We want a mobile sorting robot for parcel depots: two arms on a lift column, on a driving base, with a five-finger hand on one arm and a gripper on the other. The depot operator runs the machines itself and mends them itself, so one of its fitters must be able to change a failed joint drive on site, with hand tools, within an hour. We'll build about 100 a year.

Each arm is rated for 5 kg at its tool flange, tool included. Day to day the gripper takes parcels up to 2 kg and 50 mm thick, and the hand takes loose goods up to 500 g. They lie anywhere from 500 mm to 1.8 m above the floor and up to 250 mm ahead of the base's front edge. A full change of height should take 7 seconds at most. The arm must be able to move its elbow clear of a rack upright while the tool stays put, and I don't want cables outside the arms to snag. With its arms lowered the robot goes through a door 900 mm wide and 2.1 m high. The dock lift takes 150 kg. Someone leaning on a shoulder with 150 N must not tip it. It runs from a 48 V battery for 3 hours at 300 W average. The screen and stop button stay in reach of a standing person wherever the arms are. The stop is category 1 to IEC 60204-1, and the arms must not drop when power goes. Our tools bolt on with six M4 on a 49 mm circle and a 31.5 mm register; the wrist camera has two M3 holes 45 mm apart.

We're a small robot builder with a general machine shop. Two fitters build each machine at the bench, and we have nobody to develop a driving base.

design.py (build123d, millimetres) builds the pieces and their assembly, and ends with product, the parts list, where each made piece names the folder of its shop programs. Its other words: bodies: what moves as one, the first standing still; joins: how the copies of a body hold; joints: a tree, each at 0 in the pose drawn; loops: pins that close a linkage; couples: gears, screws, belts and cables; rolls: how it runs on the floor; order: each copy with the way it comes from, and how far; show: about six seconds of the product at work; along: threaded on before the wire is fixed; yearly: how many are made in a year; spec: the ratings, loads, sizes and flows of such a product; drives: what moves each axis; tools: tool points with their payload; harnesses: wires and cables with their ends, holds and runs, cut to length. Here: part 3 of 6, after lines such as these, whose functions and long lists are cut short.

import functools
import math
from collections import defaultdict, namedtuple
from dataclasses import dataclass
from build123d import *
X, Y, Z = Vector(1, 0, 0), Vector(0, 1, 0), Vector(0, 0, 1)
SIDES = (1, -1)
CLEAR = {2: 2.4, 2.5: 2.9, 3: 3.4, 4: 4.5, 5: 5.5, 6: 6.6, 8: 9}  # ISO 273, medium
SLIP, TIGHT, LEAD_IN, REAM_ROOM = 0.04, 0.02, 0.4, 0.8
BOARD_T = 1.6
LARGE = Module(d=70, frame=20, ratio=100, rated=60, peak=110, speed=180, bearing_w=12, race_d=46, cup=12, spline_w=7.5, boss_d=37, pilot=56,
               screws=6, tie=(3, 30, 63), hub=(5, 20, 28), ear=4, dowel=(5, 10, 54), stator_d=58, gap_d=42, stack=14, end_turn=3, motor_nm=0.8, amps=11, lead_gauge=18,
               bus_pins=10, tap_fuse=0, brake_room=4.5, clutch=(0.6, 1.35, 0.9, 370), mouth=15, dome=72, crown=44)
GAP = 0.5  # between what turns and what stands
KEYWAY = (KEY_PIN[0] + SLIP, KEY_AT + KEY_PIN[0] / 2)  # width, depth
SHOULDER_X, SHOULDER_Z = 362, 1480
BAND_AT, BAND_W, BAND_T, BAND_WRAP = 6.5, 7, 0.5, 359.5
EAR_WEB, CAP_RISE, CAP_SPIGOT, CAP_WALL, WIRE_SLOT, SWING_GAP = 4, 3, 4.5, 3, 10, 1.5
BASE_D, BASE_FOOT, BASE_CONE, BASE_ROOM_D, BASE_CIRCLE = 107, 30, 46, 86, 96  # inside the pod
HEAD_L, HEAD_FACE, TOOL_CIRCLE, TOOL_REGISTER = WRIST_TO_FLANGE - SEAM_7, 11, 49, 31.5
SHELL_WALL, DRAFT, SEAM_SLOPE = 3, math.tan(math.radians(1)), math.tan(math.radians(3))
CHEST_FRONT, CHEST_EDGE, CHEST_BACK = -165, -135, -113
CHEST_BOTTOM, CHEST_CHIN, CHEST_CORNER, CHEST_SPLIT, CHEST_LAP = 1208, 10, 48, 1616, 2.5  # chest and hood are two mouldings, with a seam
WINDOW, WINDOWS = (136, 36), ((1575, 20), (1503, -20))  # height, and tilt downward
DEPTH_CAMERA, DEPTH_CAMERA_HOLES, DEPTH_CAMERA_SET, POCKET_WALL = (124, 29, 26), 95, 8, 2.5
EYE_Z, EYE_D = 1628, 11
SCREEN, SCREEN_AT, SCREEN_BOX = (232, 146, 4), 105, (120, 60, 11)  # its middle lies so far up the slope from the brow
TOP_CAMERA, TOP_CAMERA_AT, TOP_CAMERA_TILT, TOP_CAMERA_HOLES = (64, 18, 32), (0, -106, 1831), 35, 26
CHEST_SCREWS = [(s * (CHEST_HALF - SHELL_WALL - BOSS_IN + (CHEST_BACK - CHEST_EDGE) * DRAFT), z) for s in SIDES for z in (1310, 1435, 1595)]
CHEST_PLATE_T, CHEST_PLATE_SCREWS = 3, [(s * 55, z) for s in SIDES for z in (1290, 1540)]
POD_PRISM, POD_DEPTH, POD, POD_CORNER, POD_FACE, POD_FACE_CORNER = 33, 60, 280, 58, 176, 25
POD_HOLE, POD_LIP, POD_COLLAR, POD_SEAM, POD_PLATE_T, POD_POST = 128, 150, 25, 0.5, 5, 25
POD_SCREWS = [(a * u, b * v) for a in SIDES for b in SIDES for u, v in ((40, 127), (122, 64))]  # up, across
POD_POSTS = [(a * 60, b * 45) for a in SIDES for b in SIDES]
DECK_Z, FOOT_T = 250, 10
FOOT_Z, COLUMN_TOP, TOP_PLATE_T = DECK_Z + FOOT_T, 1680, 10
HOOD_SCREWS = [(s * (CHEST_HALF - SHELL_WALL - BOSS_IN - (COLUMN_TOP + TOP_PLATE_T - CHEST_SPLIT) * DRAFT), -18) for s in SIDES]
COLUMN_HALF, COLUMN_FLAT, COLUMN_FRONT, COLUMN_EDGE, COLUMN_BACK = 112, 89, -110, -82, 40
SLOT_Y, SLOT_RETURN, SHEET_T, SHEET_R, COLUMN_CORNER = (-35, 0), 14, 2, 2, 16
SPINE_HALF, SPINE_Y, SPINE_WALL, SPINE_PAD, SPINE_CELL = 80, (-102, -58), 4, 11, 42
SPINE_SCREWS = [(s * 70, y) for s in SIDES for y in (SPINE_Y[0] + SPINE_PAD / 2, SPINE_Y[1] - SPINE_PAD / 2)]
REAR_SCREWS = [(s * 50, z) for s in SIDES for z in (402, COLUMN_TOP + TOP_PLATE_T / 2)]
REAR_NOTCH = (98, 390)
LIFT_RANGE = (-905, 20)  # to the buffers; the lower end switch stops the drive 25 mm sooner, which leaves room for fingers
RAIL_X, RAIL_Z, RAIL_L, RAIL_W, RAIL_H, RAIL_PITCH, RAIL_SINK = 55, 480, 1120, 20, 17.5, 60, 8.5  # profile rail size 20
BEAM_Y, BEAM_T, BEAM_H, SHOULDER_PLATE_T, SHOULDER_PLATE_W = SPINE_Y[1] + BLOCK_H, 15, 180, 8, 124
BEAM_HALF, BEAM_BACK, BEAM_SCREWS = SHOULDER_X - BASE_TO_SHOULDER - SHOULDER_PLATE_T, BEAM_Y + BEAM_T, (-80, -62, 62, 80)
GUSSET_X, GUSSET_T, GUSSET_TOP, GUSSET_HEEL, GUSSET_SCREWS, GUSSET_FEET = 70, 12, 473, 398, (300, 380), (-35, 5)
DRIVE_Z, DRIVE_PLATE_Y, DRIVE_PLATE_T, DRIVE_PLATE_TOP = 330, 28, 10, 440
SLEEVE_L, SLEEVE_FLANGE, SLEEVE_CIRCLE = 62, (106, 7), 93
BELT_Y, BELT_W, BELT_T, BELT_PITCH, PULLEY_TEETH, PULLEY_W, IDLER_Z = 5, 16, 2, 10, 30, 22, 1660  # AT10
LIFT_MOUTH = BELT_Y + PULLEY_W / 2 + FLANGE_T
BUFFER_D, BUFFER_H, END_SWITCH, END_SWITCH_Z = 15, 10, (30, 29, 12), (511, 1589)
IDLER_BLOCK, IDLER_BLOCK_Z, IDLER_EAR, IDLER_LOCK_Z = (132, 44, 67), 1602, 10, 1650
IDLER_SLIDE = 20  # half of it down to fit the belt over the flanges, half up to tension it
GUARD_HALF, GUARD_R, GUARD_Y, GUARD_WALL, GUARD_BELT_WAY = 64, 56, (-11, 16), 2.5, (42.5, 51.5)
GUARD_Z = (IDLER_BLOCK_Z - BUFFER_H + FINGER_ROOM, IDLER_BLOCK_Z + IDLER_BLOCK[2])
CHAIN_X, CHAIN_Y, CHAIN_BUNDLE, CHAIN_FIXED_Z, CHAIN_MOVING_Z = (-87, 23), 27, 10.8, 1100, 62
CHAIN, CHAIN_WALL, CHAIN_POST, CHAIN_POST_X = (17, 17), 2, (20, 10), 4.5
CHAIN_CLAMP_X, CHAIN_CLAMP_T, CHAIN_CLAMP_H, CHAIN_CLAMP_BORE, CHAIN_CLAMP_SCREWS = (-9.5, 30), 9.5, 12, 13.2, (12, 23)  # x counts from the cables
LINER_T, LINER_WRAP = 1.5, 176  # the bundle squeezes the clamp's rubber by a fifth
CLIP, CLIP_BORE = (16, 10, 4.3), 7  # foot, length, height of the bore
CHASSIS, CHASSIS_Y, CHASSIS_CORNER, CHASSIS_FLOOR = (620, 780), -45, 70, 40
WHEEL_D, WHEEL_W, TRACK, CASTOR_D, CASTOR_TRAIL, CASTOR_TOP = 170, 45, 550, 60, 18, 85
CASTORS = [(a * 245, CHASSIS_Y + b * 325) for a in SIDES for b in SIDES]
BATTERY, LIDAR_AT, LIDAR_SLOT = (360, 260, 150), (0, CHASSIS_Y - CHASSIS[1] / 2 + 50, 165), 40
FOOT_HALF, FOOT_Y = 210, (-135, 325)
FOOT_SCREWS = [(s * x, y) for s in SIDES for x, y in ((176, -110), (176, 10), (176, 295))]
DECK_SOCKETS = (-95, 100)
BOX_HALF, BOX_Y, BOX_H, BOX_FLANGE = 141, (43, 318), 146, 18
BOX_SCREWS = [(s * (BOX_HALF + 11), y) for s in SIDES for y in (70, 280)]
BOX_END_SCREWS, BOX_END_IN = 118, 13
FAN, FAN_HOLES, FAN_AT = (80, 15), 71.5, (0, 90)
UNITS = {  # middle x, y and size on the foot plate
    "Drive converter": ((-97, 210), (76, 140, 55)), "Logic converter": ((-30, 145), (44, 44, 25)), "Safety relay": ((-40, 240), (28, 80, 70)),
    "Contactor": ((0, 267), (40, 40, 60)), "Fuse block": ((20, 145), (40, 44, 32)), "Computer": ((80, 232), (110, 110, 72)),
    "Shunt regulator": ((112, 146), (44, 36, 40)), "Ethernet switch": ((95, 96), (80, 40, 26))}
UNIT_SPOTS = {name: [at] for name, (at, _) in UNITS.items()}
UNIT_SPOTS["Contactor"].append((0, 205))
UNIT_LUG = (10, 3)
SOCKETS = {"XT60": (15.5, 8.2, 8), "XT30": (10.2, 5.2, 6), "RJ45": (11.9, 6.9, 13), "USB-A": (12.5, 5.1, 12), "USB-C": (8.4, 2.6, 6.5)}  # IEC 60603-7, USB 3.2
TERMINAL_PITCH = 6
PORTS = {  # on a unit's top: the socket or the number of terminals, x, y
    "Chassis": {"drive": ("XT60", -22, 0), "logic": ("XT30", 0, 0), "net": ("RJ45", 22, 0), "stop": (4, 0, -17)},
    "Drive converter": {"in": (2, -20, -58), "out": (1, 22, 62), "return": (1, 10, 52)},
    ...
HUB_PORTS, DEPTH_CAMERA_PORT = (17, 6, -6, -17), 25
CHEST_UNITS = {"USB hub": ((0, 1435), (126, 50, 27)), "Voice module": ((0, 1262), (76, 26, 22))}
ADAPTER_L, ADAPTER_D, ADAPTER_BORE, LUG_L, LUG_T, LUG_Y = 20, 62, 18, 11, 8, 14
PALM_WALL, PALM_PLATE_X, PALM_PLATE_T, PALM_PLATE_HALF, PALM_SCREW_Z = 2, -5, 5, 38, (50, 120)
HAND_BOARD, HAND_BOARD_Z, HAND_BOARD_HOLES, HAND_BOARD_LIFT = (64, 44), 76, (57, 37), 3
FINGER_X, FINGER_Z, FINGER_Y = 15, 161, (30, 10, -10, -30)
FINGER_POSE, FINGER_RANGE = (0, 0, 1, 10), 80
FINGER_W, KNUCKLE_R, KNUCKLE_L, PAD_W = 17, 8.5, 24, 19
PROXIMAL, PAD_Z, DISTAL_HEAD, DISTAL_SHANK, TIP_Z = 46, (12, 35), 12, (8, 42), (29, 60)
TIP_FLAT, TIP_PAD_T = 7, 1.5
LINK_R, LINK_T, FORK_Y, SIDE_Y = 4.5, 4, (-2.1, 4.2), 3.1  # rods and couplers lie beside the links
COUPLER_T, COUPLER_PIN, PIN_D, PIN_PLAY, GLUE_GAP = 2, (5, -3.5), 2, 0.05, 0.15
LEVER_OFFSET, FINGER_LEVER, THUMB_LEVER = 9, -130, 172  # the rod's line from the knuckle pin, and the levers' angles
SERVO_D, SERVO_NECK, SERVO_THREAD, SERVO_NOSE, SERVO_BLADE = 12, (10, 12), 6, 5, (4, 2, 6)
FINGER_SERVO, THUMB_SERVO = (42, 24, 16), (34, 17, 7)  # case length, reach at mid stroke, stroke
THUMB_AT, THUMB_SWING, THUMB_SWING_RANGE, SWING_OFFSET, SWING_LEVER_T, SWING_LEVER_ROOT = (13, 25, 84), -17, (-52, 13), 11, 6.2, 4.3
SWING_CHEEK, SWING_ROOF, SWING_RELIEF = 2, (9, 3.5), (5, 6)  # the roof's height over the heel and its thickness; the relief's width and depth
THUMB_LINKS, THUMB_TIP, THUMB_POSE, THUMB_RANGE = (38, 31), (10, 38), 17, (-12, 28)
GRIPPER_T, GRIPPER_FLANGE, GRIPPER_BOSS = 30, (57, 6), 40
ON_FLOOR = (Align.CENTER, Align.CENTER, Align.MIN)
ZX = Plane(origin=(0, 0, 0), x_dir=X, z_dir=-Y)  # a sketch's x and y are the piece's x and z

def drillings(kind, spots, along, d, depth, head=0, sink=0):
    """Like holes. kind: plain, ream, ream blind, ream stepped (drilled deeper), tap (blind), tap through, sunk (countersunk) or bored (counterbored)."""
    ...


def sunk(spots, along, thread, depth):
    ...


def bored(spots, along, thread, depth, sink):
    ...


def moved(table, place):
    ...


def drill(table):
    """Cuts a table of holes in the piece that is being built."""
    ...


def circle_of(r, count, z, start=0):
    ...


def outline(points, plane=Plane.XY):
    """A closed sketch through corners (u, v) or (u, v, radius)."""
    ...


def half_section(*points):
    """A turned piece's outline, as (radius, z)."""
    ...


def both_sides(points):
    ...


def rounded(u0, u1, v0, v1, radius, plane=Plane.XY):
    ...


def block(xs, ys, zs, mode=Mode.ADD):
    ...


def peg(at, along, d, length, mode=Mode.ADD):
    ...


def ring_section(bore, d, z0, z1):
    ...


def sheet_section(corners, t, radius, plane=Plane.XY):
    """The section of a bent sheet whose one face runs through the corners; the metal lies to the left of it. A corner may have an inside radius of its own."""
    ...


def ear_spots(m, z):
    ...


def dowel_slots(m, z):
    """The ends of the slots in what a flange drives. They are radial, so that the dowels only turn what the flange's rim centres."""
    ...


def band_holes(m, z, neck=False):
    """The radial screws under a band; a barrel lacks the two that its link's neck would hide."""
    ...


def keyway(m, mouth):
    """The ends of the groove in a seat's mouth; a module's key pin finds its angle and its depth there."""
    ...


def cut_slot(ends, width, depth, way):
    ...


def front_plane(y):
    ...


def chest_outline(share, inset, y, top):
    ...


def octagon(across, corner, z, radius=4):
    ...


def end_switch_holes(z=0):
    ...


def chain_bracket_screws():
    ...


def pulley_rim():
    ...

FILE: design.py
def drive_pulley_holes():
    return drillings("plain", ear_spots(LARGE, EAR_WEB - PULLEY_W / 2), -Z, CLEAR[4], EAR_WEB)


def make_drive_pulley():
    r, w = LARGE.r, PULLEY_W / 2
    with BuildPart() as pulley:
        revolve(half_section((8, -w), (r, -w), (r, -w - 3), (r + 3, -w - 3), (r + 3, -w), *pulley_rim(), (r + 3, w), (r + 3, EAR_WEB - w), (8, EAR_WEB - w)), Axis.Z)
        for ends in dowel_slots(LARGE, -w):
            cut_slot(ends, LARGE.dowel[0] + SLIP, EAR_WEB, Z)
        drill(drive_pulley_holes())
    return pulley.part


def make_idler_pulley():
    w = PULLEY_W / 2
    with BuildPart() as pulley:
        revolve(half_section((14.03, -w), (22, -w), (22, -3), (40, -3), (40, -w), *pulley_rim(), (40, w), (40, 3), (22, 3), (22, w), (14.03, w), (14.03, 3), (17.03, 0), (14.03, -3)), Axis.Z)
    return pulley.part


def make_idler_hub():
    foot, w = BELT_Y - SPINE_Y[1] - IDLER_BLOCK[1], PULLEY_W / 2
    with BuildPart() as hub:
        revolve(half_section((4.2, -foot), (14, -foot), (14, -3), (17, 0), (14, 3), (14, w), (7, w), (7, w - 8), (4.2, w - 8)), Axis.Z)
    return hub.part


def idler_slots():
    return [[Vector(s * RAIL_X, SPINE_Y[1], IDLER_LOCK_Z + k * IDLER_SLIDE / 2) for k in SIDES] for s in SIDES]


def nip_guard_screws():
    return sunk([(s * 24, GUARD_Y[0] + GUARD_WALL, IDLER_Z) for s in SIDES], -Y, 4, GUARD_Y[0] + GUARD_WALL - SPINE_Y[1] - IDLER_BLOCK[1])


def make_nip_guard():
    """Closes round the idler and fills the nips where the belt runs onto it. The beam stops a finger's room below it."""
    (front, back), (low, high), seat = GUARD_Y, GUARD_Z, SPINE_Y[1] + IDLER_BLOCK[1]
    with BuildPart() as guard:
        peg((0, front, IDLER_Z), Y, 2 * GUARD_R, back - front)
        split(bisect_by=Plane.XY.offset(low))
        block((-GUARD_HALF, GUARD_HALF), GUARD_Y, GUARD_Z)
        block((-32, 32), (seat, front), (IDLER_Z - 20, high))
        peg((0, front + GUARD_WALL, IDLER_Z), Y, 2 * (GUARD_R - GUARD_WALL), back - front, Mode.SUBTRACT)
        peg((0, seat, IDLER_Z), Y, 29, back - seat, Mode.SUBTRACT)
        for s in SIDES:
            block([s * x for x in GUARD_BELT_WAY], (front + GUARD_WALL, back), (low, IDLER_Z), Mode.SUBTRACT)
        for ends in idler_slots():
            cut_slot(ends, 11, back - SPINE_Y[1], Y)
        drill(nip_guard_screws())
    return guard.part


def idler_block_holes():
    _, d, h = IDLER_BLOCK
    return (drillings("tap", [(0, SPINE_Y[1] + d, IDLER_Z)], -Y, 8, 20) + drillings("tap", [(s * 20, SPINE_Y[1] + d / 2, IDLER_BLOCK_Z + h) for s in SIDES], -Z, 6, IDLER_SLIDE + 6)
            + drillings("tap", [(s * 25, BEAM_Y + 6, IDLER_BLOCK_Z) for s in SIDES], Z, 4, 10)
            + drillings("tap", [h.at - Y * h.depth for h in nip_guard_screws()], -Y, 4, 8))


def make_idler_block():
    """Two screws from the top plate draw it up to tension the belt; two through its slots lock it."""
    (w, d, h), ear = IDLER_BLOCK, IDLER_BLOCK_Z + IDLER_SLIDE / 2
    with BuildPart() as slider:
        block((-32, 32), (SPINE_Y[1], SPINE_Y[1] + d), (IDLER_BLOCK_Z, IDLER_BLOCK_Z + h))
        extrude(outline(both_sides([(32, IDLER_BLOCK_Z), (32, ear, 8.5), (w / 2, ear), (w / 2, IDLER_BLOCK_Z + h)]), front_plane(SPINE_Y[1])), IDLER_EAR, Y)
        extrude(rounded(-END_SWITCH[0] / 2 - 2, END_SWITCH[0] / 2 + 2, END_SWITCH_Z[1], IDLER_BLOCK_Z + 7, 6, front_plane(SPINE_Y[1])), d, Y, mode=Mode.SUBTRACT)
        for ends in idler_slots():
            cut_slot(ends, CLEAR[5], IDLER_EAR, Y)
        drill(idler_block_holes())
    return slider.part


def gusset_holes():
    return (drillings("tap", [(0, SPINE_Y[1], z) for z in GUSSET_SCREWS], Y, 6, 13) + drillings("tap", [(0, DRIVE_PLATE_Y, z) for z in GUSSET_SCREWS], -Y, 6, 17)
            + drillings("tap", [(0, y, FOOT_Z) for y in GUSSET_FEET], Z, 6, 17) + drillings("tap", [(0, BEAM_Y + BEAM_T / 2, GUSSET_TOP)], -Z, 4, 10))


def make_gusset():
    with BuildPart() as gusset:
        extrude(outline([(SPINE_Y[1], FOOT_Z), (DRIVE_PLATE_Y, FOOT_Z), (DRIVE_PLATE_Y, GUSSET_HEEL), (BEAM_BACK + 3, GUSSET_TOP), (SPINE_Y[1], GUSSET_TOP)], Plane.YZ),
                GUSSET_T / 2, both=True)
        drill(gusset_holes())
    return gusset.part


def drive_plate_screws():
    return sunk([(s * GUSSET_X, DRIVE_PLATE_Y + DRIVE_PLATE_T, z) for s in SIDES for z in GUSSET_SCREWS], -Y, 6, DRIVE_PLATE_T)


def chain_post_screws():
    return drillings("plain", [(CHAIN_POST_X, DRIVE_PLATE_Y - CHAIN_POST[1], DRIVE_PLATE_TOP - z) for z in (10, 40)], Y, CLEAR[4], CHAIN_POST[1])


def drive_plate_holes():
    back = DRIVE_PLATE_Y + DRIVE_PLATE_T
    small = [(x, back, z) for x, z in REAR_SCREWS if z < DRIVE_PLATE_TOP] + [(h.at.X, back, h.at.Z) for h in chain_post_screws()]
    return (drive_plate_screws() + drillings("tap through", [(p.X, back, DRIVE_Z + p.Y) for p in circle_of(SLEEVE_CIRCLE / 2, 6, 0, 30)], -Y, 5, DRIVE_PLATE_T)
            + drillings("tap through", small, -Y, 4, DRIVE_PLATE_T))


def make_drive_plate():
    with BuildPart() as plate:
        extrude(rounded(-SPINE_HALF, SPINE_HALF, FOOT_Z + 10, DRIVE_PLATE_TOP, 6, front_plane(DRIVE_PLATE_Y)), DRIVE_PLATE_T, Y)
        peg((0, DRIVE_PLATE_Y, DRIVE_Z), Y, 2 * LARGE.skin + 0.2, DRIVE_PLATE_T, Mode.SUBTRACT)
        drill(drive_plate_holes())
    return plate.part


SLEEVE_SEAT = LIFT_MOUTH - DRIVE_PLATE_Y - DRIVE_PLATE_T


def lift_sleeve_holes():
    return drillings("plain", circle_of(SLEEVE_CIRCLE / 2, 6, SLEEVE_SEAT - SLEEVE_FLANGE[1], 30), Z, CLEAR[5], SLEEVE_FLANGE[1])


def make_lift_sleeve():
    m, (d, t) = LARGE, SLEEVE_FLANGE
    with BuildPart() as sleeve:
        revolve(half_section((m.r + LEAD_IN, 0), (m.skin, 0), (m.skin, SLEEVE_SEAT), (d / 2, SLEEVE_SEAT), (d / 2, SLEEVE_SEAT - t), (m.skin, SLEEVE_SEAT - t),
                             (m.skin, -SLEEVE_L), (m.r, -SLEEVE_L), (m.r, -LEAD_IN)), Axis.Z)
        cut_slot(keyway(m, Pos()), *KEYWAY, -Z)
        drill(lift_sleeve_holes() + band_holes(m, -BAND_AT))
    return sleeve.part


def top_plate_screws():
    return sunk([(x, y, COLUMN_TOP + TOP_PLATE_T) for x, y in SPINE_SCREWS], -Z, 6, TOP_PLATE_T)


def tension_holes():
    return drillings("plain", [(h.at.X, h.at.Y, COLUMN_TOP + TOP_PLATE_T) for h in idler_block_holes() if h.d == 6], -Z, CLEAR[6], TOP_PLATE_T)


def hood_holes():
    return drillings("plain", [(x, y, COLUMN_TOP) for x, y in HOOD_SCREWS], Z, CLEAR[4], TOP_PLATE_T)

def top_plate_holes():
    return top_plate_screws() + tension_holes() + hood_holes() + drillings("tap", [(x, COLUMN_BACK - SHEET_T, z) for x, z in REAR_SCREWS if z > COLUMN_TOP], -Y, 4, 10)


def make_top_plate():
    ear, y = HOOD_SCREWS[0]
    with BuildPart() as plate:
        extrude(outline(both_sides([(SPINE_HALF, SPINE_Y[0] - 4, 3), (SPINE_HALF, y - 12, 7), (ear + 7, y - 12, 5), (ear + 7, y + 12, 5), (SPINE_HALF, y + 12, 7),
                                    (SPINE_HALF, COLUMN_BACK - SHEET_T, 5)]), Plane.XY.offset(COLUMN_TOP)), TOP_PLATE_T, Z)
        # the idler and its guard stand through this window
        extrude(rounded(-GUARD_R - 2, GUARD_R + 2, GUARD_Y[0] - 4, GUARD_Y[1] + 2, 5, Plane.XY.offset(COLUMN_TOP)), TOP_PLATE_T, Z, mode=Mode.SUBTRACT)
        drill(top_plate_holes())
    return plate.part


def shoulder_plate_screws():
    return drillings("plain", [(z, -BEAM_Y - BEAM_T / 2, SHOULDER_PLATE_T) for z in BEAM_SCREWS], -Z, CLEAR[6], SHOULDER_PLATE_T)


def arm_screws():
    return sunk(circle_of(BASE_CIRCLE / 2, 6, 0), Z, 5, SHOULDER_PLATE_T)


def shoulder_plate_holes():
    return shoulder_plate_screws() + arm_screws() + drillings("tap through", [(u, v, 0) for u, v in POD_POSTS], Z, 5, SHOULDER_PLATE_T)


def make_shoulder_plate():
    with BuildPart() as plate:
        with BuildSketch():
            RectangleRounded(BEAM_H, SHOULDER_PLATE_W, 15)
            Circle(BASE_ROOM_D / 2 - 10, mode=Mode.SUBTRACT)
        extrude(amount=SHOULDER_PLATE_T)
        drill(shoulder_plate_holes())
    return plate.part


def pod_plate_screws():
    return drillings("plain", [(u, v, POD_PLATE_T) for u, v in POD_POSTS], -Z, CLEAR[5], POD_PLATE_T)


def pod_plate_taps():
    return drillings("tap through", [(u, v, POD_PLATE_T) for u, v in POD_SCREWS], -Z, 4, POD_PLATE_T)


def make_pod_plate():
    with BuildPart() as plate:
        extrude(octagon(POD - 2 * SHELL_WALL - 2, POD_CORNER - 2, 0), POD_PLATE_T, Z)
        Hole(BASE_D / 2 + 2)
        with BuildSketch():  # the key's way to the shoulder plate's screws
            with Locations((0, -BEAM_Y - BEAM_T / 2)):
                SlotCenterToCenter(2 * BEAM_SCREWS[-1], 12)
        extrude(amount=POD_PLATE_T, mode=Mode.SUBTRACT)
        drill(pod_plate_screws() + pod_plate_taps())
    return plate.part


def make_buffer():
    with BuildPart() as buffer:
        Cylinder(BUFFER_D / 2, BUFFER_H, align=ON_FLOOR)
        peg((0, 0, 0), -Z, 4, 8)
    return buffer.part


def make_end_switch():
    w, d, h = END_SWITCH
    with BuildPart() as switch:
        block((-w / 2, w / 2), (SPINE_Y[1], SPINE_Y[1] + 6), (-h / 2, h / 2))
        block((-h / 2, h / 2), (SPINE_Y[1], SPINE_Y[1] + d), (-h / 2, h / 2))
        drill(end_switch_holes())
    return switch.part


def make_cable_clip():
    """Its bore lies along x."""
    foot, length, height = CLIP
    with BuildPart() as clip:
        Box(foot, foot, 0.7, align=ON_FLOOR)
        extrude(rounded(-CLIP_BORE / 2 - 1, CLIP_BORE / 2 + 1, 0, height + CLIP_BORE / 2 + 1, 2, Plane.YZ), length / 2, both=True)
        peg((-foot / 2, 0, height), X, CLIP_BORE, foot, Mode.SUBTRACT)
    return clip.part


def chain_anchor_screws():
    return drillings("plain", [(CHAIN_POST_X, DRIVE_PLATE_Y + 3, CHAIN_FIXED_Z - z) for z in (6, 16)], -Y, CLEAR[4], 3)


def chain_post_holes():
    return chain_post_screws() + drillings("tap through", [h.at - Y * h.depth for h in chain_anchor_screws()], -Y, 4, CHAIN_POST[1])


def make_chain_post():
    """Carries the cables up to the drag chain's fixed end."""
    with BuildPart() as post:
        block((CHAIN_POST_X - CHAIN_POST[0] / 2, CHAIN_POST_X + CHAIN_POST[0] / 2), (DRIVE_PLATE_Y - CHAIN_POST[1], DRIVE_PLATE_Y), (DRIVE_PLATE_TOP - 50, CHAIN_FIXED_Z))
        drill(chain_post_holes())
    return post.part


def make_energy_chain():
    """Its bend travels with the carriage; it is drawn as one body that stays at the top of the stroke"""
    (x0, x1), start = CHAIN_X, SHOULDER_Z + CHAIN_MOVING_Z + LIFT_RANGE[1] + 2 * CHAIN_WALL
    r, bend = (x1 - x0) / 2, start + CHAIN_WALL
    with BuildPart() as chain:
        with BuildLine(front_plane(CHAIN_Y)) as way:
            Line((x1, CHAIN_FIXED_Z - 20), (x1, bend))
            CenterArc((x0 + r, bend), r, 0, 180)
            Line((x0, bend), (x0, start))
        with BuildSketch(Plane((x1, CHAIN_Y, CHAIN_FIXED_Z - 20), X, Z)):
            Rectangle(*CHAIN)
            offset(amount=-CHAIN_WALL, mode=Mode.SUBTRACT)
        sweep(path=way.wire())
        block((CHAIN_POST_X - 6, x1 - CHAIN[0] / 2), (DRIVE_PLATE_Y, DRIVE_PLATE_Y + 3), (CHAIN_FIXED_Z - 22, CHAIN_FIXED_Z))
        drill(chain_anchor_screws())
    return chain.part


def chain_end_screws():
    return drillings("plain", [(CHAIN_X[0], CHAIN_Y - y, CHAIN_MOVING_Z + CHAIN_WALL) for y in (17, 29)], -Z, CLEAR[4], CHAIN_WALL)


def make_energy_chain_end():
    x, z, half = CHAIN_X[0], CHAIN_MOVING_Z, CHAIN[1] / 2 + 0.05
    with BuildPart() as bracket:
        block((x - CHAIN[0] / 2, x + CHAIN[0] / 2), (CHAIN_Y - 35, CHAIN_Y + half), (z, z + CHAIN_WALL))
        for s in SIDES:
            block((x - CHAIN[0] / 2, x + CHAIN[0] / 2), (CHAIN_Y + s * half, CHAIN_Y + s * (half + 1.5)), (z, z + 30))
        peg((x, CHAIN_Y, z), Z, CHAIN[0] - 2 * CHAIN_WALL, CHAIN_WALL, Mode.SUBTRACT)
        drill(chain_end_screws())
    return bracket.part


CHAIN_CLAMP_AT = Vector(CHAIN_X[0], CHAIN_Y, CHAIN_MOVING_Z - CHAIN_CLAMP_H / 2)


def chain_clamp_screws():
    return sunk([CHAIN_CLAMP_AT + (x, CHAIN_CLAMP_T) for x in CHAIN_CLAMP_SCREWS], -Y, 4, CHAIN_CLAMP_T)


def chain_bracket_inserts():
    return [h for screw in chain_end_screws() + chain_clamp_screws() for h in drillings("plain", [screw.at + screw.along * screw.depth], screw.along, 5, 9)]


def make_chain_bracket():
    """Carries the drag chain's moving end, and is one half of the clamp that grips the cables where they leave it."""
    x, z, h = CHAIN_X[0], CHAIN_MOVING_Z, CHAIN_CLAMP_H
    with BuildPart() as bracket:
        block((x - 6, x + 6), (BEAM_BACK, CHAIN_Y - 12), (z - 38, z))
        block((x - CHAIN[0] / 2, x + CHAIN[0] / 2), (BEAM_BACK, CHAIN_Y), (z - h, z))
        block([x + end for end in CHAIN_CLAMP_X], (CHAIN_Y - 12, CHAIN_Y), (z - h, z))
        peg((x, CHAIN_Y, z), -Z, CHAIN_CLAMP_BORE, h, Mode.SUBTRACT)
        drill(chain_bracket_screws() + chain_bracket_inserts())
    return bracket.part


def make_chain_clamp():
    """Both its screws lie inboard of the cables, so that the rear cover's return passes it."""
    x, z, h = CHAIN_X[0], CHAIN_MOVING_Z, CHAIN_CLAMP_H
    with BuildPart() as clamp:
        block([x + end for end in CHAIN_CLAMP_X], (CHAIN_Y, CHAIN_Y + CHAIN_CLAMP_T), (z - h, z))
        peg((x, CHAIN_Y, z), -Z, CHAIN_CLAMP_BORE, h, Mode.SUBTRACT)
        drill(chain_clamp_screws())
    return clamp.part


def make_clamp_liner():
    """A self-adhesive rubber strip in each half of the clamp."""
    with BuildPart() as liner:
        revolve(ring_section(CHAIN_CLAMP_BORE - 2 * LINER_T, CHAIN_CLAMP_BORE, -CHAIN_CLAMP_H / 2, CHAIN_CLAMP_H / 2), Axis.Z, LINER_WRAP)
    return liner.part


# ---------------------------------------------------------------- foot, control box and chassis
def unit_holes(size):
    return drillings("plain", [(0, s * (size[1] + UNIT_LUG[0]) / 2, UNIT_LUG[1]) for s in SIDES], -Z, CLEAR[4], UNIT_LUG[1])


def cut_socket(kind, at, out=Z, row=X):
    """A bought unit's socket, or a row of so many terminals."""
    with BuildSketch(Plane(Vector(at), row, out), mode=Mode.PRIVATE) as mouth:
        if kind in SOCKETS:
            Rectangle(*SOCKETS[kind][:2])
            if kind == "XT60":
                with GridLocations(7.2, 0, 2, 1):
                    Circle(1.75, mode=Mode.SUBTRACT)
        else:
            with GridLocations(TERMINAL_PITCH, 0, kind, 1):
                Rectangle(3, 3)
    extrude(mouth.sketch, SOCKETS[kind][2] if kind in SOCKETS else 8, -out, mode=Mode.SUBTRACT)


def side_ports(name):
    """The sockets in the two ends of a unit in the chest: kind, spot, way out, row."""
    w, _, h = CHEST_UNITS[name][1]
    if name == "Voice module":
        return [("USB-C", (w / 2, 0, h / 2), X, Z)]
    kinds = ["USB-A", "USB-C", 2] + ["USB-A"] * 4 + ["USB-C"]
    return [(kind, (s * w / 2, y, h / 2), X * s, Z) for kind, (s, y) in zip(kinds, ((s, y) for s in SIDES for y in HUB_PORTS))]


def make_unit(name):
    """A bought box of electronics with two lugs and, on some, a finned top."""
    w, d, h = size = (UNITS | CHEST_UNITS)[name][1]
    with BuildPart() as unit:
        extrude(rounded(-w / 2, w / 2, -d / 2, d / 2, 3), h, Z)
        extrude(rounded(-8, 8, -d / 2 - UNIT_LUG[0], d / 2 + UNIT_LUG[0], 3), UNIT_LUG[1], Z)
        if d > 100 or name == "Voice module":
            with Locations((0, 0, h)), GridLocations(8, 0, int(w // 8) - 1, 1):
                Box(4, 0.6 * d, 6, mode=Mode.SUBTRACT)
        drill(unit_holes(size))
        for port in side_ports(name) if name in CHEST_UNITS else [(kind, (x, y, h)) for kind, x, y in PORTS[name].values()]:
            cut_socket(*port)
    return unit.part


def column_screws():
    return sunk([(x, y, DECK_Z) for x, y in SPINE_SCREWS + [(s * GUSSET_X, y) for s in SIDES for y in GUSSET_FEET]], Z, 6, FOOT_T)


def deck_screws():
    return drillings("plain", [(x, y, FOOT_Z) for x, y in FOOT_SCREWS], -Z, CLEAR[8], FOOT_T)


def box_cover_holes():
    return drillings("plain", [(x, y, FOOT_Z + SHEET_T) for x, y in BOX_SCREWS], -Z, CLEAR[4] + 0.5, SHEET_T)


def box_end_holes(end):
    y = BOX_Y[end] + BOX_END_IN * (1 - 2 * end)
    return drillings("plain", [(s * BOX_END_SCREWS, y, FOOT_Z + SHEET_T) for s in SIDES], -Z, CLEAR[4], SHEET_T)


def foot_plate_holes():
    taps = box_cover_holes() + box_end_holes(0) + box_end_holes(1) + [h for name, (_, size) in UNITS.items() for at in UNIT_SPOTS[name] for h in moved(unit_holes(size), Pos(*at))]
    return column_screws() + deck_screws() + drillings("tap through", [(h.at.X, h.at.Y, DECK_Z) for h in taps], Z, 4, FOOT_T)


def make_foot_plate():
    (x, y), floor = DECK_SOCKETS, Plane.XY.offset(DECK_Z)
    with BuildPart() as plate:
        extrude(rounded(-FOOT_HALF, FOOT_HALF, *FOOT_Y, 25, floor), FOOT_T, Z)
        extrude(rounded(x - 35, x + 35, y - 26, y + 16, 8, floor), FOOT_T, Z, mode=Mode.SUBTRACT)
        drill(foot_plate_holes())
    return plate.part


BOX_COVER_PATH = both_sides([(-BOX_HALF - BOX_FLANGE, FOOT_Z), (SHEET_T - BOX_HALF, FOOT_Z), (SHEET_T - BOX_HALF, FOOT_Z + BOX_H)])
BOX_END_PATHS = ([(BOX_Y[0], FOOT_Z + BOX_H - 1), (BOX_Y[0], FOOT_Z), (BOX_Y[0] + BOX_FLANGE + 2, FOOT_Z)],
                 [(BOX_Y[1] - BOX_FLANGE - 2, FOOT_Z), (BOX_Y[1], FOOT_Z), (BOX_Y[1], FOOT_Z + BOX_H - 1)])


def make_box_cover():
    with BuildPart() as cover:
        extrude(sheet_section(BOX_COVER_PATH, SHEET_T, SHEET_R, front_plane(BOX_Y[0])), BOX_Y[1] - BOX_Y[0], Y)
        with BuildSketch(Plane.YZ):
            with Locations((BOX_Y[0] + 90, FOOT_Z + 70)), GridLocations(12, 0, 10, 1):
                SlotOverall(60, 5, 90)
        extrude(amount=BOX_HALF, both=True, mode=Mode.SUBTRACT)
        drill(box_cover_holes())
    return cover.part


def fan_holes():
    return drillings("plain", [(FAN_AT[0] + a * FAN_HOLES / 2, BOX_Y[1], FOOT_Z + FAN_AT[1] + b * FAN_HOLES / 2) for a in SIDES for b in SIDES], -Y, CLEAR[4], SHEET_T)


def make_box_front():
    with BuildPart() as wall:
        extrude(sheet_section(BOX_END_PATHS[0], SHEET_T, SHEET_R, Plane.YZ), BOX_HALF - SHEET_T - 1, both=True)
        extrude(rounded(-REAR_NOTCH[0], REAR_NOTCH[0], 0, REAR_NOTCH[1], 8, front_plane(BOX_Y[0])), 2 * BOX_FLANGE, Y, mode=Mode.SUBTRACT)
        drill(box_end_holes(0))
    return wall.part


def make_box_back():
    with BuildPart() as wall:
        extrude(sheet_section(BOX_END_PATHS[1], SHEET_T, SHEET_R, Plane.YZ), BOX_HALF - SHEET_T - 1, both=True)
        with BuildSketch(front_plane(BOX_Y[1])):
            with Locations((FAN_AT[0], FOOT_Z + FAN_AT[1])), GridLocations(8, 0, 8, 1):
                SlotOverall(64, 5, 90)
        extrude(amount=SHEET_T, mode=Mode.SUBTRACT)
        drill(box_end_holes(1) + fan_holes())
    return wall.part


def fan_taps():
    return drillings("tap through", [(a * FAN_HOLES / 2, b * FAN_HOLES / 2, 0) for a in SIDES for b in SIDES], Z, 4, FAN[1])


def make_fan():
    with BuildPart() as fan:
        with BuildSketch():
            RectangleRounded(FAN[0], FAN[0], 4)
            Circle(FAN[0] / 2 - 2, mode=Mode.SUBTRACT)
            Circle(16)
            with PolarLocations(27, 7):
                Rectangle(25, 3, rotation=15)
        extrude(amount=FAN[1])
        drill(fan_taps())
    return fan.part


def deck_taps():
    return drillings("tap through", [(x, y, DECK_Z) for x, y in FOOT_SCREWS], -Z, 8, 16)


def make_chassis():
    (w, d), lidar_z = CHASSIS, LIDAR_AT[2]

    def plan(inset, z):
        return rounded(inset - w / 2, w / 2 - inset, CHASSIS_Y - d / 2 + inset, CHASSIS_Y + d / 2 - inset, CHASSIS_CORNER - inset, Plane.XY.offset(z))
    with BuildPart() as chassis:
        extrude(plan(4, CHASSIS_FLOOR), DECK_Z - CHASSIS_FLOOR, Z)
        chamfer(chassis.edges().group_by(Axis.Z)[-1], 8)
        extrude(plan(0, CHASSIS_FLOOR), 35, Z)  # contact edge
        block((-w, w), (-d, LIDAR_AT[1] + 45), (lidar_z, lidar_z + LIDAR_SLOT), Mode.SUBTRACT)
        block((-BATTERY[0] / 2, BATTERY[0] / 2), (CHASSIS_Y - BATTERY[1] / 2, CHASSIS_Y + BATTERY[1] / 2), (CHASSIS_FLOOR, CHASSIS_FLOOR + BATTERY[2]), Mode.SUBTRACT)
        for s in SIDES:
            peg((s * (TRACK - WHEEL_W - 0.2) / 2, CHASSIS_Y, WHEEL_D / 2), X * s, WHEEL_D + 14, WHEEL_W + 0.2, Mode.SUBTRACT)
            peg((s * (TRACK - WHEEL_W - 2) / 2, CHASSIS_Y, WHEEL_D / 2), X * s, 20, WHEEL_W + 2)
        for x, y in CASTORS:
            peg((x, y, CASTOR_TOP), -Z, 2 * CASTOR_TRAIL + CASTOR_D + 12, CASTOR_TOP, Mode.SUBTRACT)
            peg((x, y, CASTOR_TOP), Z, 20.1, 10, Mode.SUBTRACT)
            peg((x, y, CASTOR_TOP + 6), Z, 30.1, 4.1, Mode.SUBTRACT)
        drill(deck_taps())
        for kind, x, y in PORTS["Chassis"].values():
            cut_socket(kind, Vector(*DECK_SOCKETS, DECK_Z) + (x, y))
    return chassis.part


def make_drive_wheel():
    with BuildPart() as wheel:
        revolve(half_section((10.05, -WHEEL_W / 2), (WHEEL_D / 2, -WHEEL_W / 2, 8), (WHEEL_D / 2, WHEEL_W / 2, 8), (10.05, WHEEL_W / 2)), Axis.Z)
    return wheel.part


def make_castor_fork():
    with BuildPart() as fork:
        extrude(outline([(-18, CASTOR_TOP), (CASTOR_TRAIL - 9, CASTOR_D / 2 - 8), (CASTOR_TRAIL + 9, CASTOR_D / 2 - 8), (22, CASTOR_TOP)], Plane.YZ), 15, both=True)
        block((-12.1, 12.1), (-CASTOR_D, CASTOR_D), (0, CASTOR_D + 10), Mode.SUBTRACT)
        peg((-15, CASTOR_TRAIL, CASTOR_D / 2), X, 8, 30)
        peg((0, 0, CASTOR_TOP), Z, 20, 10)
        peg((0, 0, CASTOR_TOP + 6.05), Z, 30, 4)
    return fork.part


def make_castor_wheel():
    with BuildPart() as wheel:
        revolve(half_section((4.05, -12), (CASTOR_D / 2, -12, 5), (CASTOR_D / 2, 12, 5), (4.05, 12)), Axis.Z)
    return wheel.part


def make_battery():
    with BuildPart() as battery:
        Box(*BATTERY, align=ON_FLOOR)
    return battery.part


def make_lidar():
    with BuildPart() as lidar:
        revolve(half_section((0, 0), (32, 0), (32, 12), (28, 14), (26, LIDAR_SLOT - 4), (0, LIDAR_SLOT - 4)), Axis.Z)
    return lidar.part


# ---------------------------------------------------------------- chest fittings
def chest_unit_place(name):
    x, z = CHEST_UNITS[name][0]
    return Plane((x, CHEST_BACK, z), x_dir=X, z_dir=-Y).location


def chest_plate_screws():
    return drillings("plain", [(x, CHEST_BACK, z) for x, z in CHEST_PLATE_SCREWS], Y, CLEAR[5], CHEST_PLATE_T)


def shell_screws():
    return drillings("plain", [(x, COLUMN_FRONT, z) for x, z in CHEST_SCREWS], -Y, CLEAR[4], CHEST_PLATE_T)


def chest_stud_holes():
    spots = [h.at for name, (_, size) in CHEST_UNITS.items() for h in moved(unit_holes(size), chest_unit_place(name))]
    return drillings("plain", [(p.X, COLUMN_FRONT, p.Z) for p in spots], -Y, 4, CHEST_PLATE_T)


def make_chest_plate():
    """Closes the chest's back and carries its electronics"""
    with BuildPart() as plate:
        extrude(chest_outline(1, 1, CHEST_BACK, CHEST_SPLIT), CHEST_PLATE_T, Y)
        for z, tilt in WINDOWS:
            x, z = math.copysign(DEPTH_CAMERA_PORT + 8, tilt), z + math.copysign(15, tilt)
            extrude(rounded(x - 18, x + 18, z - 13, z + 13, 5, front_plane(CHEST_BACK)), CHEST_PLATE_T, Y, mode=Mode.SUBTRACT)
        drill(chest_plate_screws() + shell_screws() + chest_stud_holes())
    return plate.part


def camera_taps(size, spacing, thread):
    return drillings("tap", [(s * spacing / 2, 0, -size[2]) for s in SIDES], Z, thread, 7)


def camera(size, spacing, thread, lenses, port=0):
    """Looks along z from its front at z = 0."""
    w, h, d = size
    with BuildPart() as body:
        extrude(rounded(-w / 2, w / 2, -h / 2, h / 2, h / 2 - 1), d, -Z)
        extrude(rounded(1.5 - w / 2, w / 2 - 1.5, 1.5 - h / 2, h / 2 - 1.5, h / 2 - 2.5), 1.5, -Z, mode=Mode.SUBTRACT)
        for x in lenses:
            peg((x, 0, -0.2), -Z, h / 3, 2)
            peg((x, 0, 0), -Z, h / 5, 1, Mode.SUBTRACT)
        drill(camera_taps(size, spacing, thread))
        if port:
            cut_socket("USB-C", (port, 0, -d), -Z, Y)
    return body.part


def camera_window(size, lenses):
    w, h, _ = size
    with BuildPart() as glass:
        extrude(rounded(1.5 - w / 2, w / 2 - 1.5, 1.5 - h / 2, h / 2 - 1.5, h / 2 - 2.5), 1.5, -Z)
        drill(drillings("plain", [(x, 0, 0) for x in lenses], -Z, h / 3, 2))
    return glass.part


DEPTH_LENSES, TOP_LENSES = (-47.5, -10, 12, 47.5), (-20, -6, 20)


def make_depth_camera():
    return camera(DEPTH_CAMERA, DEPTH_CAMERA_HOLES, 4, DEPTH_LENSES, DEPTH_CAMERA_PORT)


def make_depth_camera_window():
    return camera_window(DEPTH_CAMERA, DEPTH_LENSES)


def make_top_camera():
    return camera(TOP_CAMERA, TOP_CAMERA_HOLES, 3, TOP_LENSES)


def make_top_camera_window():
    return camera_window(TOP_CAMERA, TOP_LENSES)


def make_eye_camera():
    with BuildPart() as eye:
        block((-12, 12), (-7, 7), (-SHELL_WALL - 8, -SHELL_WALL))
        peg((0, 0, 0), -Z, EYE_D, SHELL_WALL)
        peg((0, 0, 0), -Z, EYE_D / 2, 1, Mode.SUBTRACT)
    return eye.part


SCREEN_PORT = ("USB-C", (-SCREEN_BOX[0] / 2, 20, -SCREEN[2] - 7), -X, Y)


def make_screen():
    with BuildPart() as screen:
        extrude(rounded(-SCREEN[0] / 2, SCREEN[0] / 2, -SCREEN[1] / 2, SCREEN[1] / 2, 3), SCREEN[2], -Z)
        block((-SCREEN_BOX[0] / 2, SCREEN_BOX[0] / 2), (-10, SCREEN_BOX[1] - 10), (-1, -SCREEN[2] - SCREEN_BOX[2]))
        block((8 - SCREEN[0] / 2, SCREEN[0] / 2 - 8), (19 - SCREEN[1] / 2, SCREEN[1] / 2 - 8), (-0.6, 0), Mode.SUBTRACT)
        cut_socket(*SCREEN_PORT)
    return screen.part


def make_stop_button():
    with BuildPart() as button:
        revolve(half_section((0, 20), (9, 20), (9, 11), (14.7, 9), (14.7, 0), (11, 0), (11, -12), (10.5, -12), (10.5, -28), (0, -28)), Axis.Z)
    return button.part


def make_stop_head():
    with BuildPart() as head:
        revolve(half_section((0, 39), (20, 38, 3), (20, 27), (12, 24), (12, 16), (9.05, 16), (9.05, 25), (0, 25)), Axis.Z)
    return head.part


def make_start_button():
    with BuildPart() as button:
        revolve(half_section((0, 2.5), (8.5, 2.5), (8.5, 1.5), (10, 1.5), (10, 2.2), (11.5, 2.2), (12.5, 0), (11, 0), (11, -12), (10, -12), (10, -20), (0, -20)), Axis.Z)
    return button.part


def make_button_nut():
    with BuildPart() as nut:
        with BuildSketch():
            RegularPolygon(13.5, 6, major_radius=False)
            Circle(11, mode=Mode.SUBTRACT)
        extrude(amount=-4)
    return nut.part


# ---------------------------------------------------------------- hand
# A digit's pieces have their origin on their first pin, z along them and x to the side they bend to.
def toward(angle, length):
    """A spot (x, z) of a digit, turned from z toward x."""
    return length * math.sin(math.radians(angle)), length * math.cos(math.radians(angle))


def bar(a, b, radius, plane):
    """A sketch of a bar with round ends about a and b."""
    with BuildSketch(mode=Mode.PRIVATE) as sketch:
        SlotCenterPoint((Vector(*a) + Vector(*b)) / 2, Vector(*b), 2 * radius)
    return plane * sketch.face()


def lever_slot_ends(angle, offset, swing):
    return toward(angle, offset - 0.3), toward(angle, offset / math.cos(math.radians(swing / 2)) + 0.4)


def lever_slot(angle, offset, swing, d, plane):
    """The radial slot in which a rod's pin works, on a line offset from the pivot."""
    return bar(*lever_slot_ends(angle, offset, swing), d / 2 + 0.05, plane)


def pin_holes(spots, y, depth, play=0):
    return drillings("ream", [(x, y, z) for x, z in spots], -Y, PIN_D + play, depth)


def fork_holes(coupler_x):
    """The joint's pin and the coupler's pin, each through both cheeks."""
    return pin_holes([(0, 0)], FINGER_W / 2, FINGER_W) + pin_holes([(coupler_x, COUPLER_PIN[1])], FINGER_W / 2, FINGER_W)


def cut_fork(floor, mouth, across, span):
    """A sawn gap, from a spot on its floor toward its mouth."""
    with BuildSketch(Plane(floor + across * sum(span) / 2, across, mouth), mode=Mode.PRIVATE) as gap:
        Rectangle(span[1] - span[0], 4 * PROXIMAL)
    extrude(gap.sketch, 4 * PROXIMAL, mouth, mode=Mode.SUBTRACT)


KNUCKLE_FORK, FINGER_END_FORK, THUMB_BASE_FORK = (-15 * Z, Z, Y, FORK_Y), (9 * Z, -Z, Y, FORK_Y), (-9 * X, X, Y, FORK_Y)
THUMB_FORKS = ((10 * Z, -Z, Y, (-FORK_Y[1], FORK_Y[1])), (Z * (THUMB_LINKS[1] - 11), Z, Y, (-FORK_Y[1], -FORK_Y[0])),
               (Vector(-6, 0, THUMB_LINKS[1] / 2), X, Y, (-FORK_Y[1], -FORK_Y[0])))


def finger_knuckle_screws():
    return [(PALM_PLATE_X - FINGER_X, s * 4.5, 4.5 - KNUCKLE_L) for s in SIDES]


def rod_travel(offset, swing):
    """How far a rod goes each way from mid stroke."""
    return round(offset * math.tan(math.radians(swing / 2)) + 0.2, 1)


# The rod's pin runs in slots of both cheeks, which take the lever's side force off the rod and end its travel.
GUIDE_W, FINGER_TRAVEL, THUMB_TRAVEL = PIN_D + 0.1, rod_travel(LEVER_OFFSET, FINGER_RANGE), rod_travel(LEVER_OFFSET, THUMB_RANGE[1] - THUMB_RANGE[0])
FINGER_GUIDE, THUMB_GUIDE = [(-LEVER_OFFSET, s * FINGER_TRAVEL) for s in SIDES], [(s * THUMB_TRAVEL, -LEVER_OFFSET) for s in SIDES]


def finger_knuckle_holes():
    return (fork_holes(COUPLER_PIN[0]) + drillings("tap", finger_knuckle_screws(), X, 2.5, 5.8)
            + drillings("tap", [(-LEVER_OFFSET, SIDE_Y, -KNUCKLE_L)], Z, SERVO_THREAD, 8))


def make_finger_knuckle():
    r, foot = KNUCKLE_R, PALM_PLATE_X - FINGER_X
    with BuildPart() as knuckle:
        extrude(outline([(foot, -KNUCKLE_L), (r, -KNUCKLE_L), (r, r, 7), (-12, 11, 4), (foot, -14)], ZX), FINGER_W / 2, both=True)
        cut_fork(*KNUCKLE_FORK)
        extrude(bar(*FINGER_GUIDE, GUIDE_W / 2, ZX), FINGER_W, both=True, mode=Mode.SUBTRACT)
        drill(finger_knuckle_holes())
    return knuckle.part


def finger_link_holes():
    return pin_holes([(0, 0), (0, PROXIMAL)], LINK_T / 2, LINK_T, PIN_PLAY)


def make_finger_link():
    with BuildPart() as link:
        extrude(bar((0, 0), (0, PROXIMAL), LINK_R, ZX), LINK_T / 2, both=True)
        extrude(bar((0, 0), toward(FINGER_LEVER, LEVER_OFFSET + 3.3), 3.2, ZX), LINK_T / 2, both=True)
        extrude(lever_slot(FINGER_LEVER, LEVER_OFFSET, FINGER_RANGE, PIN_D, ZX), LINK_T, both=True, mode=Mode.SUBTRACT)
        drill(finger_link_holes())
    return link.part


def finger_end_holes():
    return fork_holes(-COUPLER_PIN[0])


def make_finger_end():
    r, (shank, end) = KNUCKLE_R, DISTAL_SHANK
    with BuildPart() as link:
        extrude(outline([(-r, -r, 8), (r, -r, 8), (r, DISTAL_HEAD), (-r, DISTAL_HEAD)], ZX), FINGER_W / 2, both=True)
        block((-shank / 2, shank / 2), (-shank / 2, shank / 2), (0, end))
        cut_fork(*FINGER_END_FORK)
        drill(finger_end_holes())
    return link.part


def coupler_length(link):
    return math.hypot(2 * COUPLER_PIN[0], link)


def coupler_holes(link):
    return pin_holes([(0, 0), (0, coupler_length(link))], COUPLER_T / 2, COUPLER_T, PIN_PLAY)


def make_coupler(link):
    """Crosses its link from palm side to back, so that the next joint bends with this one."""
    with BuildPart() as coupler:
        with BuildSketch(ZX):
            with Locations((0, 0), (0, coupler_length(link))):
                Circle(2.4)
            Rectangle(2.6, coupler_length(link), align=(Align.CENTER, Align.MIN))
        extrude(amount=COUPLER_T / 2, both=True)
        drill(coupler_holes(link))
    return coupler.part


def pad_section(z, size=PAD_W, x=0):
    return rounded(x - size / 2, x + size / 2, -size / 2, size / 2, size / 3, Plane.XY.offset(z))


def make_link_pad(link):
    with BuildPart() as pad:
        extrude(pad_section(PAD_Z[0]), PAD_Z[1] - PAD_Z[0] + link - PROXIMAL, Z)
        chamfer(pad.edges().group_by(Axis.Z)[0] + pad.edges().group_by(Axis.Z)[-1], 1)
        block((-LINK_R - GLUE_GAP, LINK_R + GLUE_GAP), (-LINK_T / 2 - 0.05, LINK_T), (0, link), Mode.SUBTRACT)
        block((-6.5, 6.5), (LINK_T / 2 - 0.3, FORK_Y[1] + 0.4), (0, link), Mode.SUBTRACT)
    return pad.part


def make_middle_pad():
    shank = DISTAL_SHANK[0] / 2 + GLUE_GAP
    with BuildPart() as pad:
        extrude(pad_section(DISTAL_HEAD), TIP_Z[0] - DISTAL_HEAD, Z)
        chamfer(pad.edges().group_by(Axis.Z)[0] + pad.edges().group_by(Axis.Z)[-1], 1)
        block((-shank, shank), (-shank, shank), (0, TIP_Z[0]), Mode.SUBTRACT)
    return pad.part


def digit_tip(span, socket):
    start, end = span
    with BuildPart() as tip:
        loft([pad_section(start + (end - start) * share, PAD_W * size, x) for share, size, x in ((0, 0.92, 0), (0.3, 1, 0.7), (0.6, 0.95, 1.2), (0.85, 0.72, 1), (1, 0.35, 0))])
        block((-socket[0] / 2 - GLUE_GAP, socket[0] / 2 + GLUE_GAP), (-socket[1] / 2 - GLUE_GAP, socket[1] / 2 + GLUE_GAP), (0, socket[2] + GAP), Mode.SUBTRACT)
        split(bisect_by=Plane.YZ.offset(TIP_FLAT), keep=Keep.BOTTOM)
    return tip.part


def make_fingertip():
    return digit_tip(TIP_Z, (DISTAL_SHANK[0], *DISTAL_SHANK))


def make_thumb_tip():
    return digit_tip(THUMB_TIP, (2 * LINK_R, LINK_T, 22 + LINK_R))


def make_tip_pad(tip):
    """Rubber on the flat with which a tip grips."""
    with BuildPart() as pad:
        extrude(tip.faces().filter_by(Plane.YZ).sort_by(Axis.X)[-1], TIP_PAD_T, X)
    return pad.part


def thumb_base_holes():
    return fork_holes(COUPLER_PIN[0]) + drillings("tap", [(-THUMB_SERVO[1], SIDE_Y, -LEVER_OFFSET)], X, SERVO_THREAD, 6.5)


SWING_LEVER = 180 - sum(THUMB_SWING_RANGE) / 2  # from the thumb's own direction
SWING_LEVER_FORK = (-14.5 * Z, -Z, X, (SWING_CHEEK - THUMB_SERVO[1], SWING_LEVER_T - SWING_CHEEK - THUMB_SERVO[1]))
HEEL_PLANE = Plane((-THUMB_SERVO[1], SIDE_Y, -LEVER_OFFSET), x_dir=-Y, z_dir=-X)


def swing_lever_slot():
    return [HEEL_PLANE.from_local_coords(spot) for spot in lever_slot_ends(SWING_LEVER, SWING_OFFSET, THUMB_SWING_RANGE[1] - THUMB_SWING_RANGE[0])]


def make_thumb_base():
    """Swings with its actuator about that one's axis, by the slotted lever at its heel, which is forked round the swing rod."""
    r, heel = KNUCKLE_R, -THUMB_SERVO[1]
    with BuildPart() as base:
        extrude(outline([(heel, -14), (r, -14, 3), (r, r, 8), (-r, r, 6), (heel, -1)], ZX), FINGER_W / 2, both=True)
        extrude(bar((0, 0), toward(SWING_LEVER, 13.5), 3.2, HEEL_PLANE), SWING_LEVER_T + SWING_LEVER_ROOT, X)
        extrude(rounded(heel + SWING_LEVER_T, r, -40, -14, SWING_LEVER_ROOT, ZX), FINGER_W, both=True, mode=Mode.SUBTRACT)
        cut_slot(swing_lever_slot(), GUIDE_W, SWING_LEVER_T + 0.3, X)
        cut_fork(*THUMB_BASE_FORK)
        cut_fork(*SWING_LEVER_FORK)
        extrude(bar(*THUMB_GUIDE, GUIDE_W / 2, ZX), FINGER_W, both=True, mode=Mode.SUBTRACT)
        drill(thumb_base_holes())
    return base.part


def thumb_link_holes():
    length = THUMB_LINKS[0]
    return pin_holes([(0, 0), (0, length)], LINK_T / 2, LINK_T, PIN_PLAY) + pin_holes([(COUPLER_PIN[0], length + COUPLER_PIN[1])], LINK_T / 2, LINK_T)

def make_thumb_link():
    length = THUMB_LINKS[0]
    with BuildPart() as link:
        extrude(bar((0, 0), (0, length), LINK_R, ZX), LINK_T / 2, both=True)
        extrude(bar((0, 0), toward(THUMB_LEVER, LEVER_OFFSET + 1), 3.2, ZX), LINK_T / 2, both=True)
        extrude(bar((0, length), (COUPLER_PIN[0], length + COUPLER_PIN[1]), 2.4, ZX), LINK_T / 2, both=True)
        extrude(lever_slot(THUMB_LEVER, LEVER_OFFSET, THUMB_RANGE[1] - THUMB_RANGE[0], PIN_D, ZX), LINK_T, both=True, mode=Mode.SUBTRACT)
        drill(thumb_link_holes())
    return link.part


def thumb_middle_holes():
    return fork_holes(-COUPLER_PIN[0]) + pin_holes([(0, THUMB_LINKS[1])], FINGER_W / 2, FINGER_W)


def make_thumb_middle():
    with BuildPart() as link:
        extrude(bar((0, 0), (0, THUMB_LINKS[1]), KNUCKLE_R, ZX), FINGER_W / 2, both=True)
        for fork in THUMB_FORKS:
            cut_fork(*fork)
        drill(thumb_middle_holes())
    return link.part


def make_thumb_pad():
    r = KNUCKLE_R + GLUE_GAP
    with BuildPart() as pad:
        extrude(outline([(1 - r, -r - 1.4), (r + 1.4, -r - 1.4, 2.5), (r + 1.4, r + 1.4, 2.5), (1 - r, r + 1.4)], Plane.XY.offset(8)), THUMB_LINKS[1] - 14, Z)
        block((-r, r), (-r, r), (0, THUMB_LINKS[1]), Mode.SUBTRACT)
    return pad.part


def thumb_end_holes():
    return pin_holes([(0, 0)], LINK_T / 2, LINK_T, PIN_PLAY) + pin_holes([(-COUPLER_PIN[0], COUPLER_PIN[1])], LINK_T / 2, LINK_T)


def make_thumb_end():
    with BuildPart() as link:
        extrude(bar((0, 0), (0, 22), LINK_R, ZX), LINK_T / 2, both=True)
        extrude(bar((0, 0), (-COUPLER_PIN[0], COUPLER_PIN[1]), 2.4, ZX), LINK_T / 2, both=True)
        drill(thumb_end_holes())
    return link.part


def make_servo_case(servo):
    """A micro linear actuator; its threaded steel nose stands on z = 0."""
    length, _, stroke = servo
    neck, neck_l = SERVO_NECK
    with BuildPart() as case:
        revolve(half_section((0, SERVO_NOSE), (SERVO_THREAD / 2, SERVO_NOSE), (SERVO_THREAD / 2, 0), ((neck - SLIP) / 2, 0), ((neck - SLIP) / 2, -neck_l),
                             (SERVO_D / 2, -neck_l), (SERVO_D / 2, -length), (0, -length)), Axis.Z)
        peg((0, 0, -1), Z, SERVO_BLADE[1] + 0.03, SERVO_NOSE + 1, Mode.SUBTRACT)
        peg((0, 0, -1), -Z, 6.06, stroke + 3, Mode.SUBTRACT)
    return case.part


def make_servo_rod(servo):
    """Its eye is the origin. The round shank swivels in the case, which is screwed home while the eye stays in its fork."""
    _, reach, stroke = servo
    (w, t, length), nut = SERVO_BLADE, -reach - stroke / 2 - 1
    with BuildPart() as rod:
        extrude(bar((0, 0), (0, -length), w / 2, ZX), t / 2, both=True)
        peg((0, 0, 0), -Z, t - SLIP, -nut)
        peg((0, 0, nut), -Z, 6, 3)
        drill(pin_holes([(0, 0)], t / 2, t))
    return rod.part


THUMB_HEEL = THUMB_AT[2] - THUMB_SERVO[1]
SWING_NOSE = Vector(THUMB_AT[0] - SWING_OFFSET, THUMB_AT[1] - FINGER_SERVO[1], THUMB_HEEL + SWING_LEVER_T / 2)
BRACKET_Z, BRACKET_FLOOR, BRACKET_TOP = THUMB_HEEL - SERVO_NECK[1] + 0.05, THUMB_HEEL - 0.05, THUMB_HEEL + sum(SWING_ROOF)
BRACKET_FORK = (Y * (SWING_NOSE.Y + SERVO_NOSE), Y, Z, (BRACKET_FLOOR, THUMB_HEEL + SWING_ROOF[0]))
SWING_TRAVEL = rod_travel(SWING_OFFSET, THUMB_SWING_RANGE[1] - THUMB_SWING_RANGE[0])


def swing_guide(z):
    return [Vector(SWING_NOSE.X, THUMB_AT[1] + s * SWING_TRAVEL, z) for s in SIDES]


def thumb_bracket_screws():
    return [(PALM_PLATE_X, y, BRACKET_Z + 3.5) for y in (11, 21)]


def thumb_bracket_holes():
    return (drillings("ream", [(*THUMB_AT[:2], BRACKET_FLOOR)], -Z, SERVO_NECK[0], SERVO_NECK[1]) + drillings("tap", thumb_bracket_screws(), X, 2.5, 5.8)
            + drillings("tap through", [SWING_NOSE], Y, SERVO_THREAD, SERVO_NOSE))


def make_thumb_bracket():
    """The swing rod's pin runs in slots of its floor and its roof, which take the lever's side force off the rod over the whole stroke."""
    (x, y, _), nose, edge = THUMB_AT, SWING_NOSE.Y, SWING_NOSE.X + 3
    with BuildPart() as bracket:
        extrude(outline([(PALM_PLATE_X, nose), (8, nose), (x + 7.5, y - 5, 7), (x + 7.5, y + 12, 10), (PALM_PLATE_X, y + 12)], Plane.XY.offset(BRACKET_Z)), BRACKET_FLOOR - BRACKET_Z, Z)
        extrude(outline([(PALM_PLATE_X, nose), (8, nose), (8, nose + SERVO_NOSE), (edge, nose + 13, 5), (edge, y + 12), (PALM_PLATE_X, y + 12)], Plane.XY.offset(BRACKET_FLOOR)),
                BRACKET_TOP - BRACKET_FLOOR, Z)
        cut_fork(*BRACKET_FORK)
        cut_slot(swing_guide(BRACKET_Z), GUIDE_W, BRACKET_TOP - BRACKET_Z, Z)
        cut_slot(swing_guide(BRACKET_Z), *SWING_RELIEF, Z)
        drill(thumb_bracket_holes())
    return bracket.part


def palm_screws():
    spots = thumb_bracket_screws() + [Vector(p) + (FINGER_X, y, FINGER_Z) for y in FINGER_Y for p in finger_knuckle_screws()]
    return sunk([Vector(p) - X * PALM_PLATE_T for p in spots], X, 2.5, PALM_PLATE_T)


def wrist_screws():
    return drillings("plain", [(PALM_PLATE_X - PALM_PLATE_T, s * LUG_Y, ADAPTER_L + 6) for s in SIDES], X, CLEAR[4], PALM_PLATE_T)


HAND_BOARD_SEAT = Plane((PALM_PLATE_X - PALM_PLATE_T - HAND_BOARD_LIFT, 0, HAND_BOARD_Z), x_dir=-Y, z_dir=-X).location


def hand_board_holes():
    return drillings("plain", [(a * HAND_BOARD_HOLES[0] / 2, b * HAND_BOARD_HOLES[1] / 2, BOARD_T) for a in SIDES for b in SIDES], -Z, 2.2, BOARD_T)


def make_hand_board():
    with BuildPart() as board:
        with BuildSketch():
            RectangleRounded(*HAND_BOARD, 3)
        extrude(amount=BOARD_T)
        drill(hand_board_holes())
    return board.part


def palm_plate_holes():
    back = PALM_PLATE_X - PALM_PLATE_T
    edges = [h for s in SIDES for h in drillings("tap", [(back + PALM_PLATE_T / 2, s * PALM_PLATE_HALF, z) for z in PALM_SCREW_Z], -Y * s, 2, 5.6)]
    return palm_screws() + wrist_screws() + edges + drillings("tap through", [(back, h.at.Y, h.at.Z) for h in moved(hand_board_holes(), HAND_BOARD_SEAT)], X, 2, PALM_PLATE_T)


def make_palm_plate():
    plane = Plane.YZ.offset(PALM_PLATE_X)
    with BuildPart() as plate:
        extrude(outline(both_sides([(8, 36, 4), (8, ADAPTER_L), (20, ADAPTER_L), (PALM_PLATE_HALF, 42), (PALM_PLATE_HALF, FINGER_Z - 15.5)]), plane), PALM_PLATE_T, -X)
        extrude(rounded(-31, 31, 100, 132, 6, plane), PALM_PLATE_T, -X, mode=Mode.SUBTRACT)
        drill(palm_plate_holes())
    return plate.part


def hand_adapter_screws():
    return bored(circle_of(TOOL_CIRCLE / 2, 6, ADAPTER_L), -Z, 4, ADAPTER_L, ADAPTER_L - GRIPPER_FLANGE[1])


def hand_adapter_holes():
    return hand_adapter_screws() + drillings("tap through", [h.at + X * PALM_PLATE_T for h in wrist_screws()], X, 4, LUG_T)
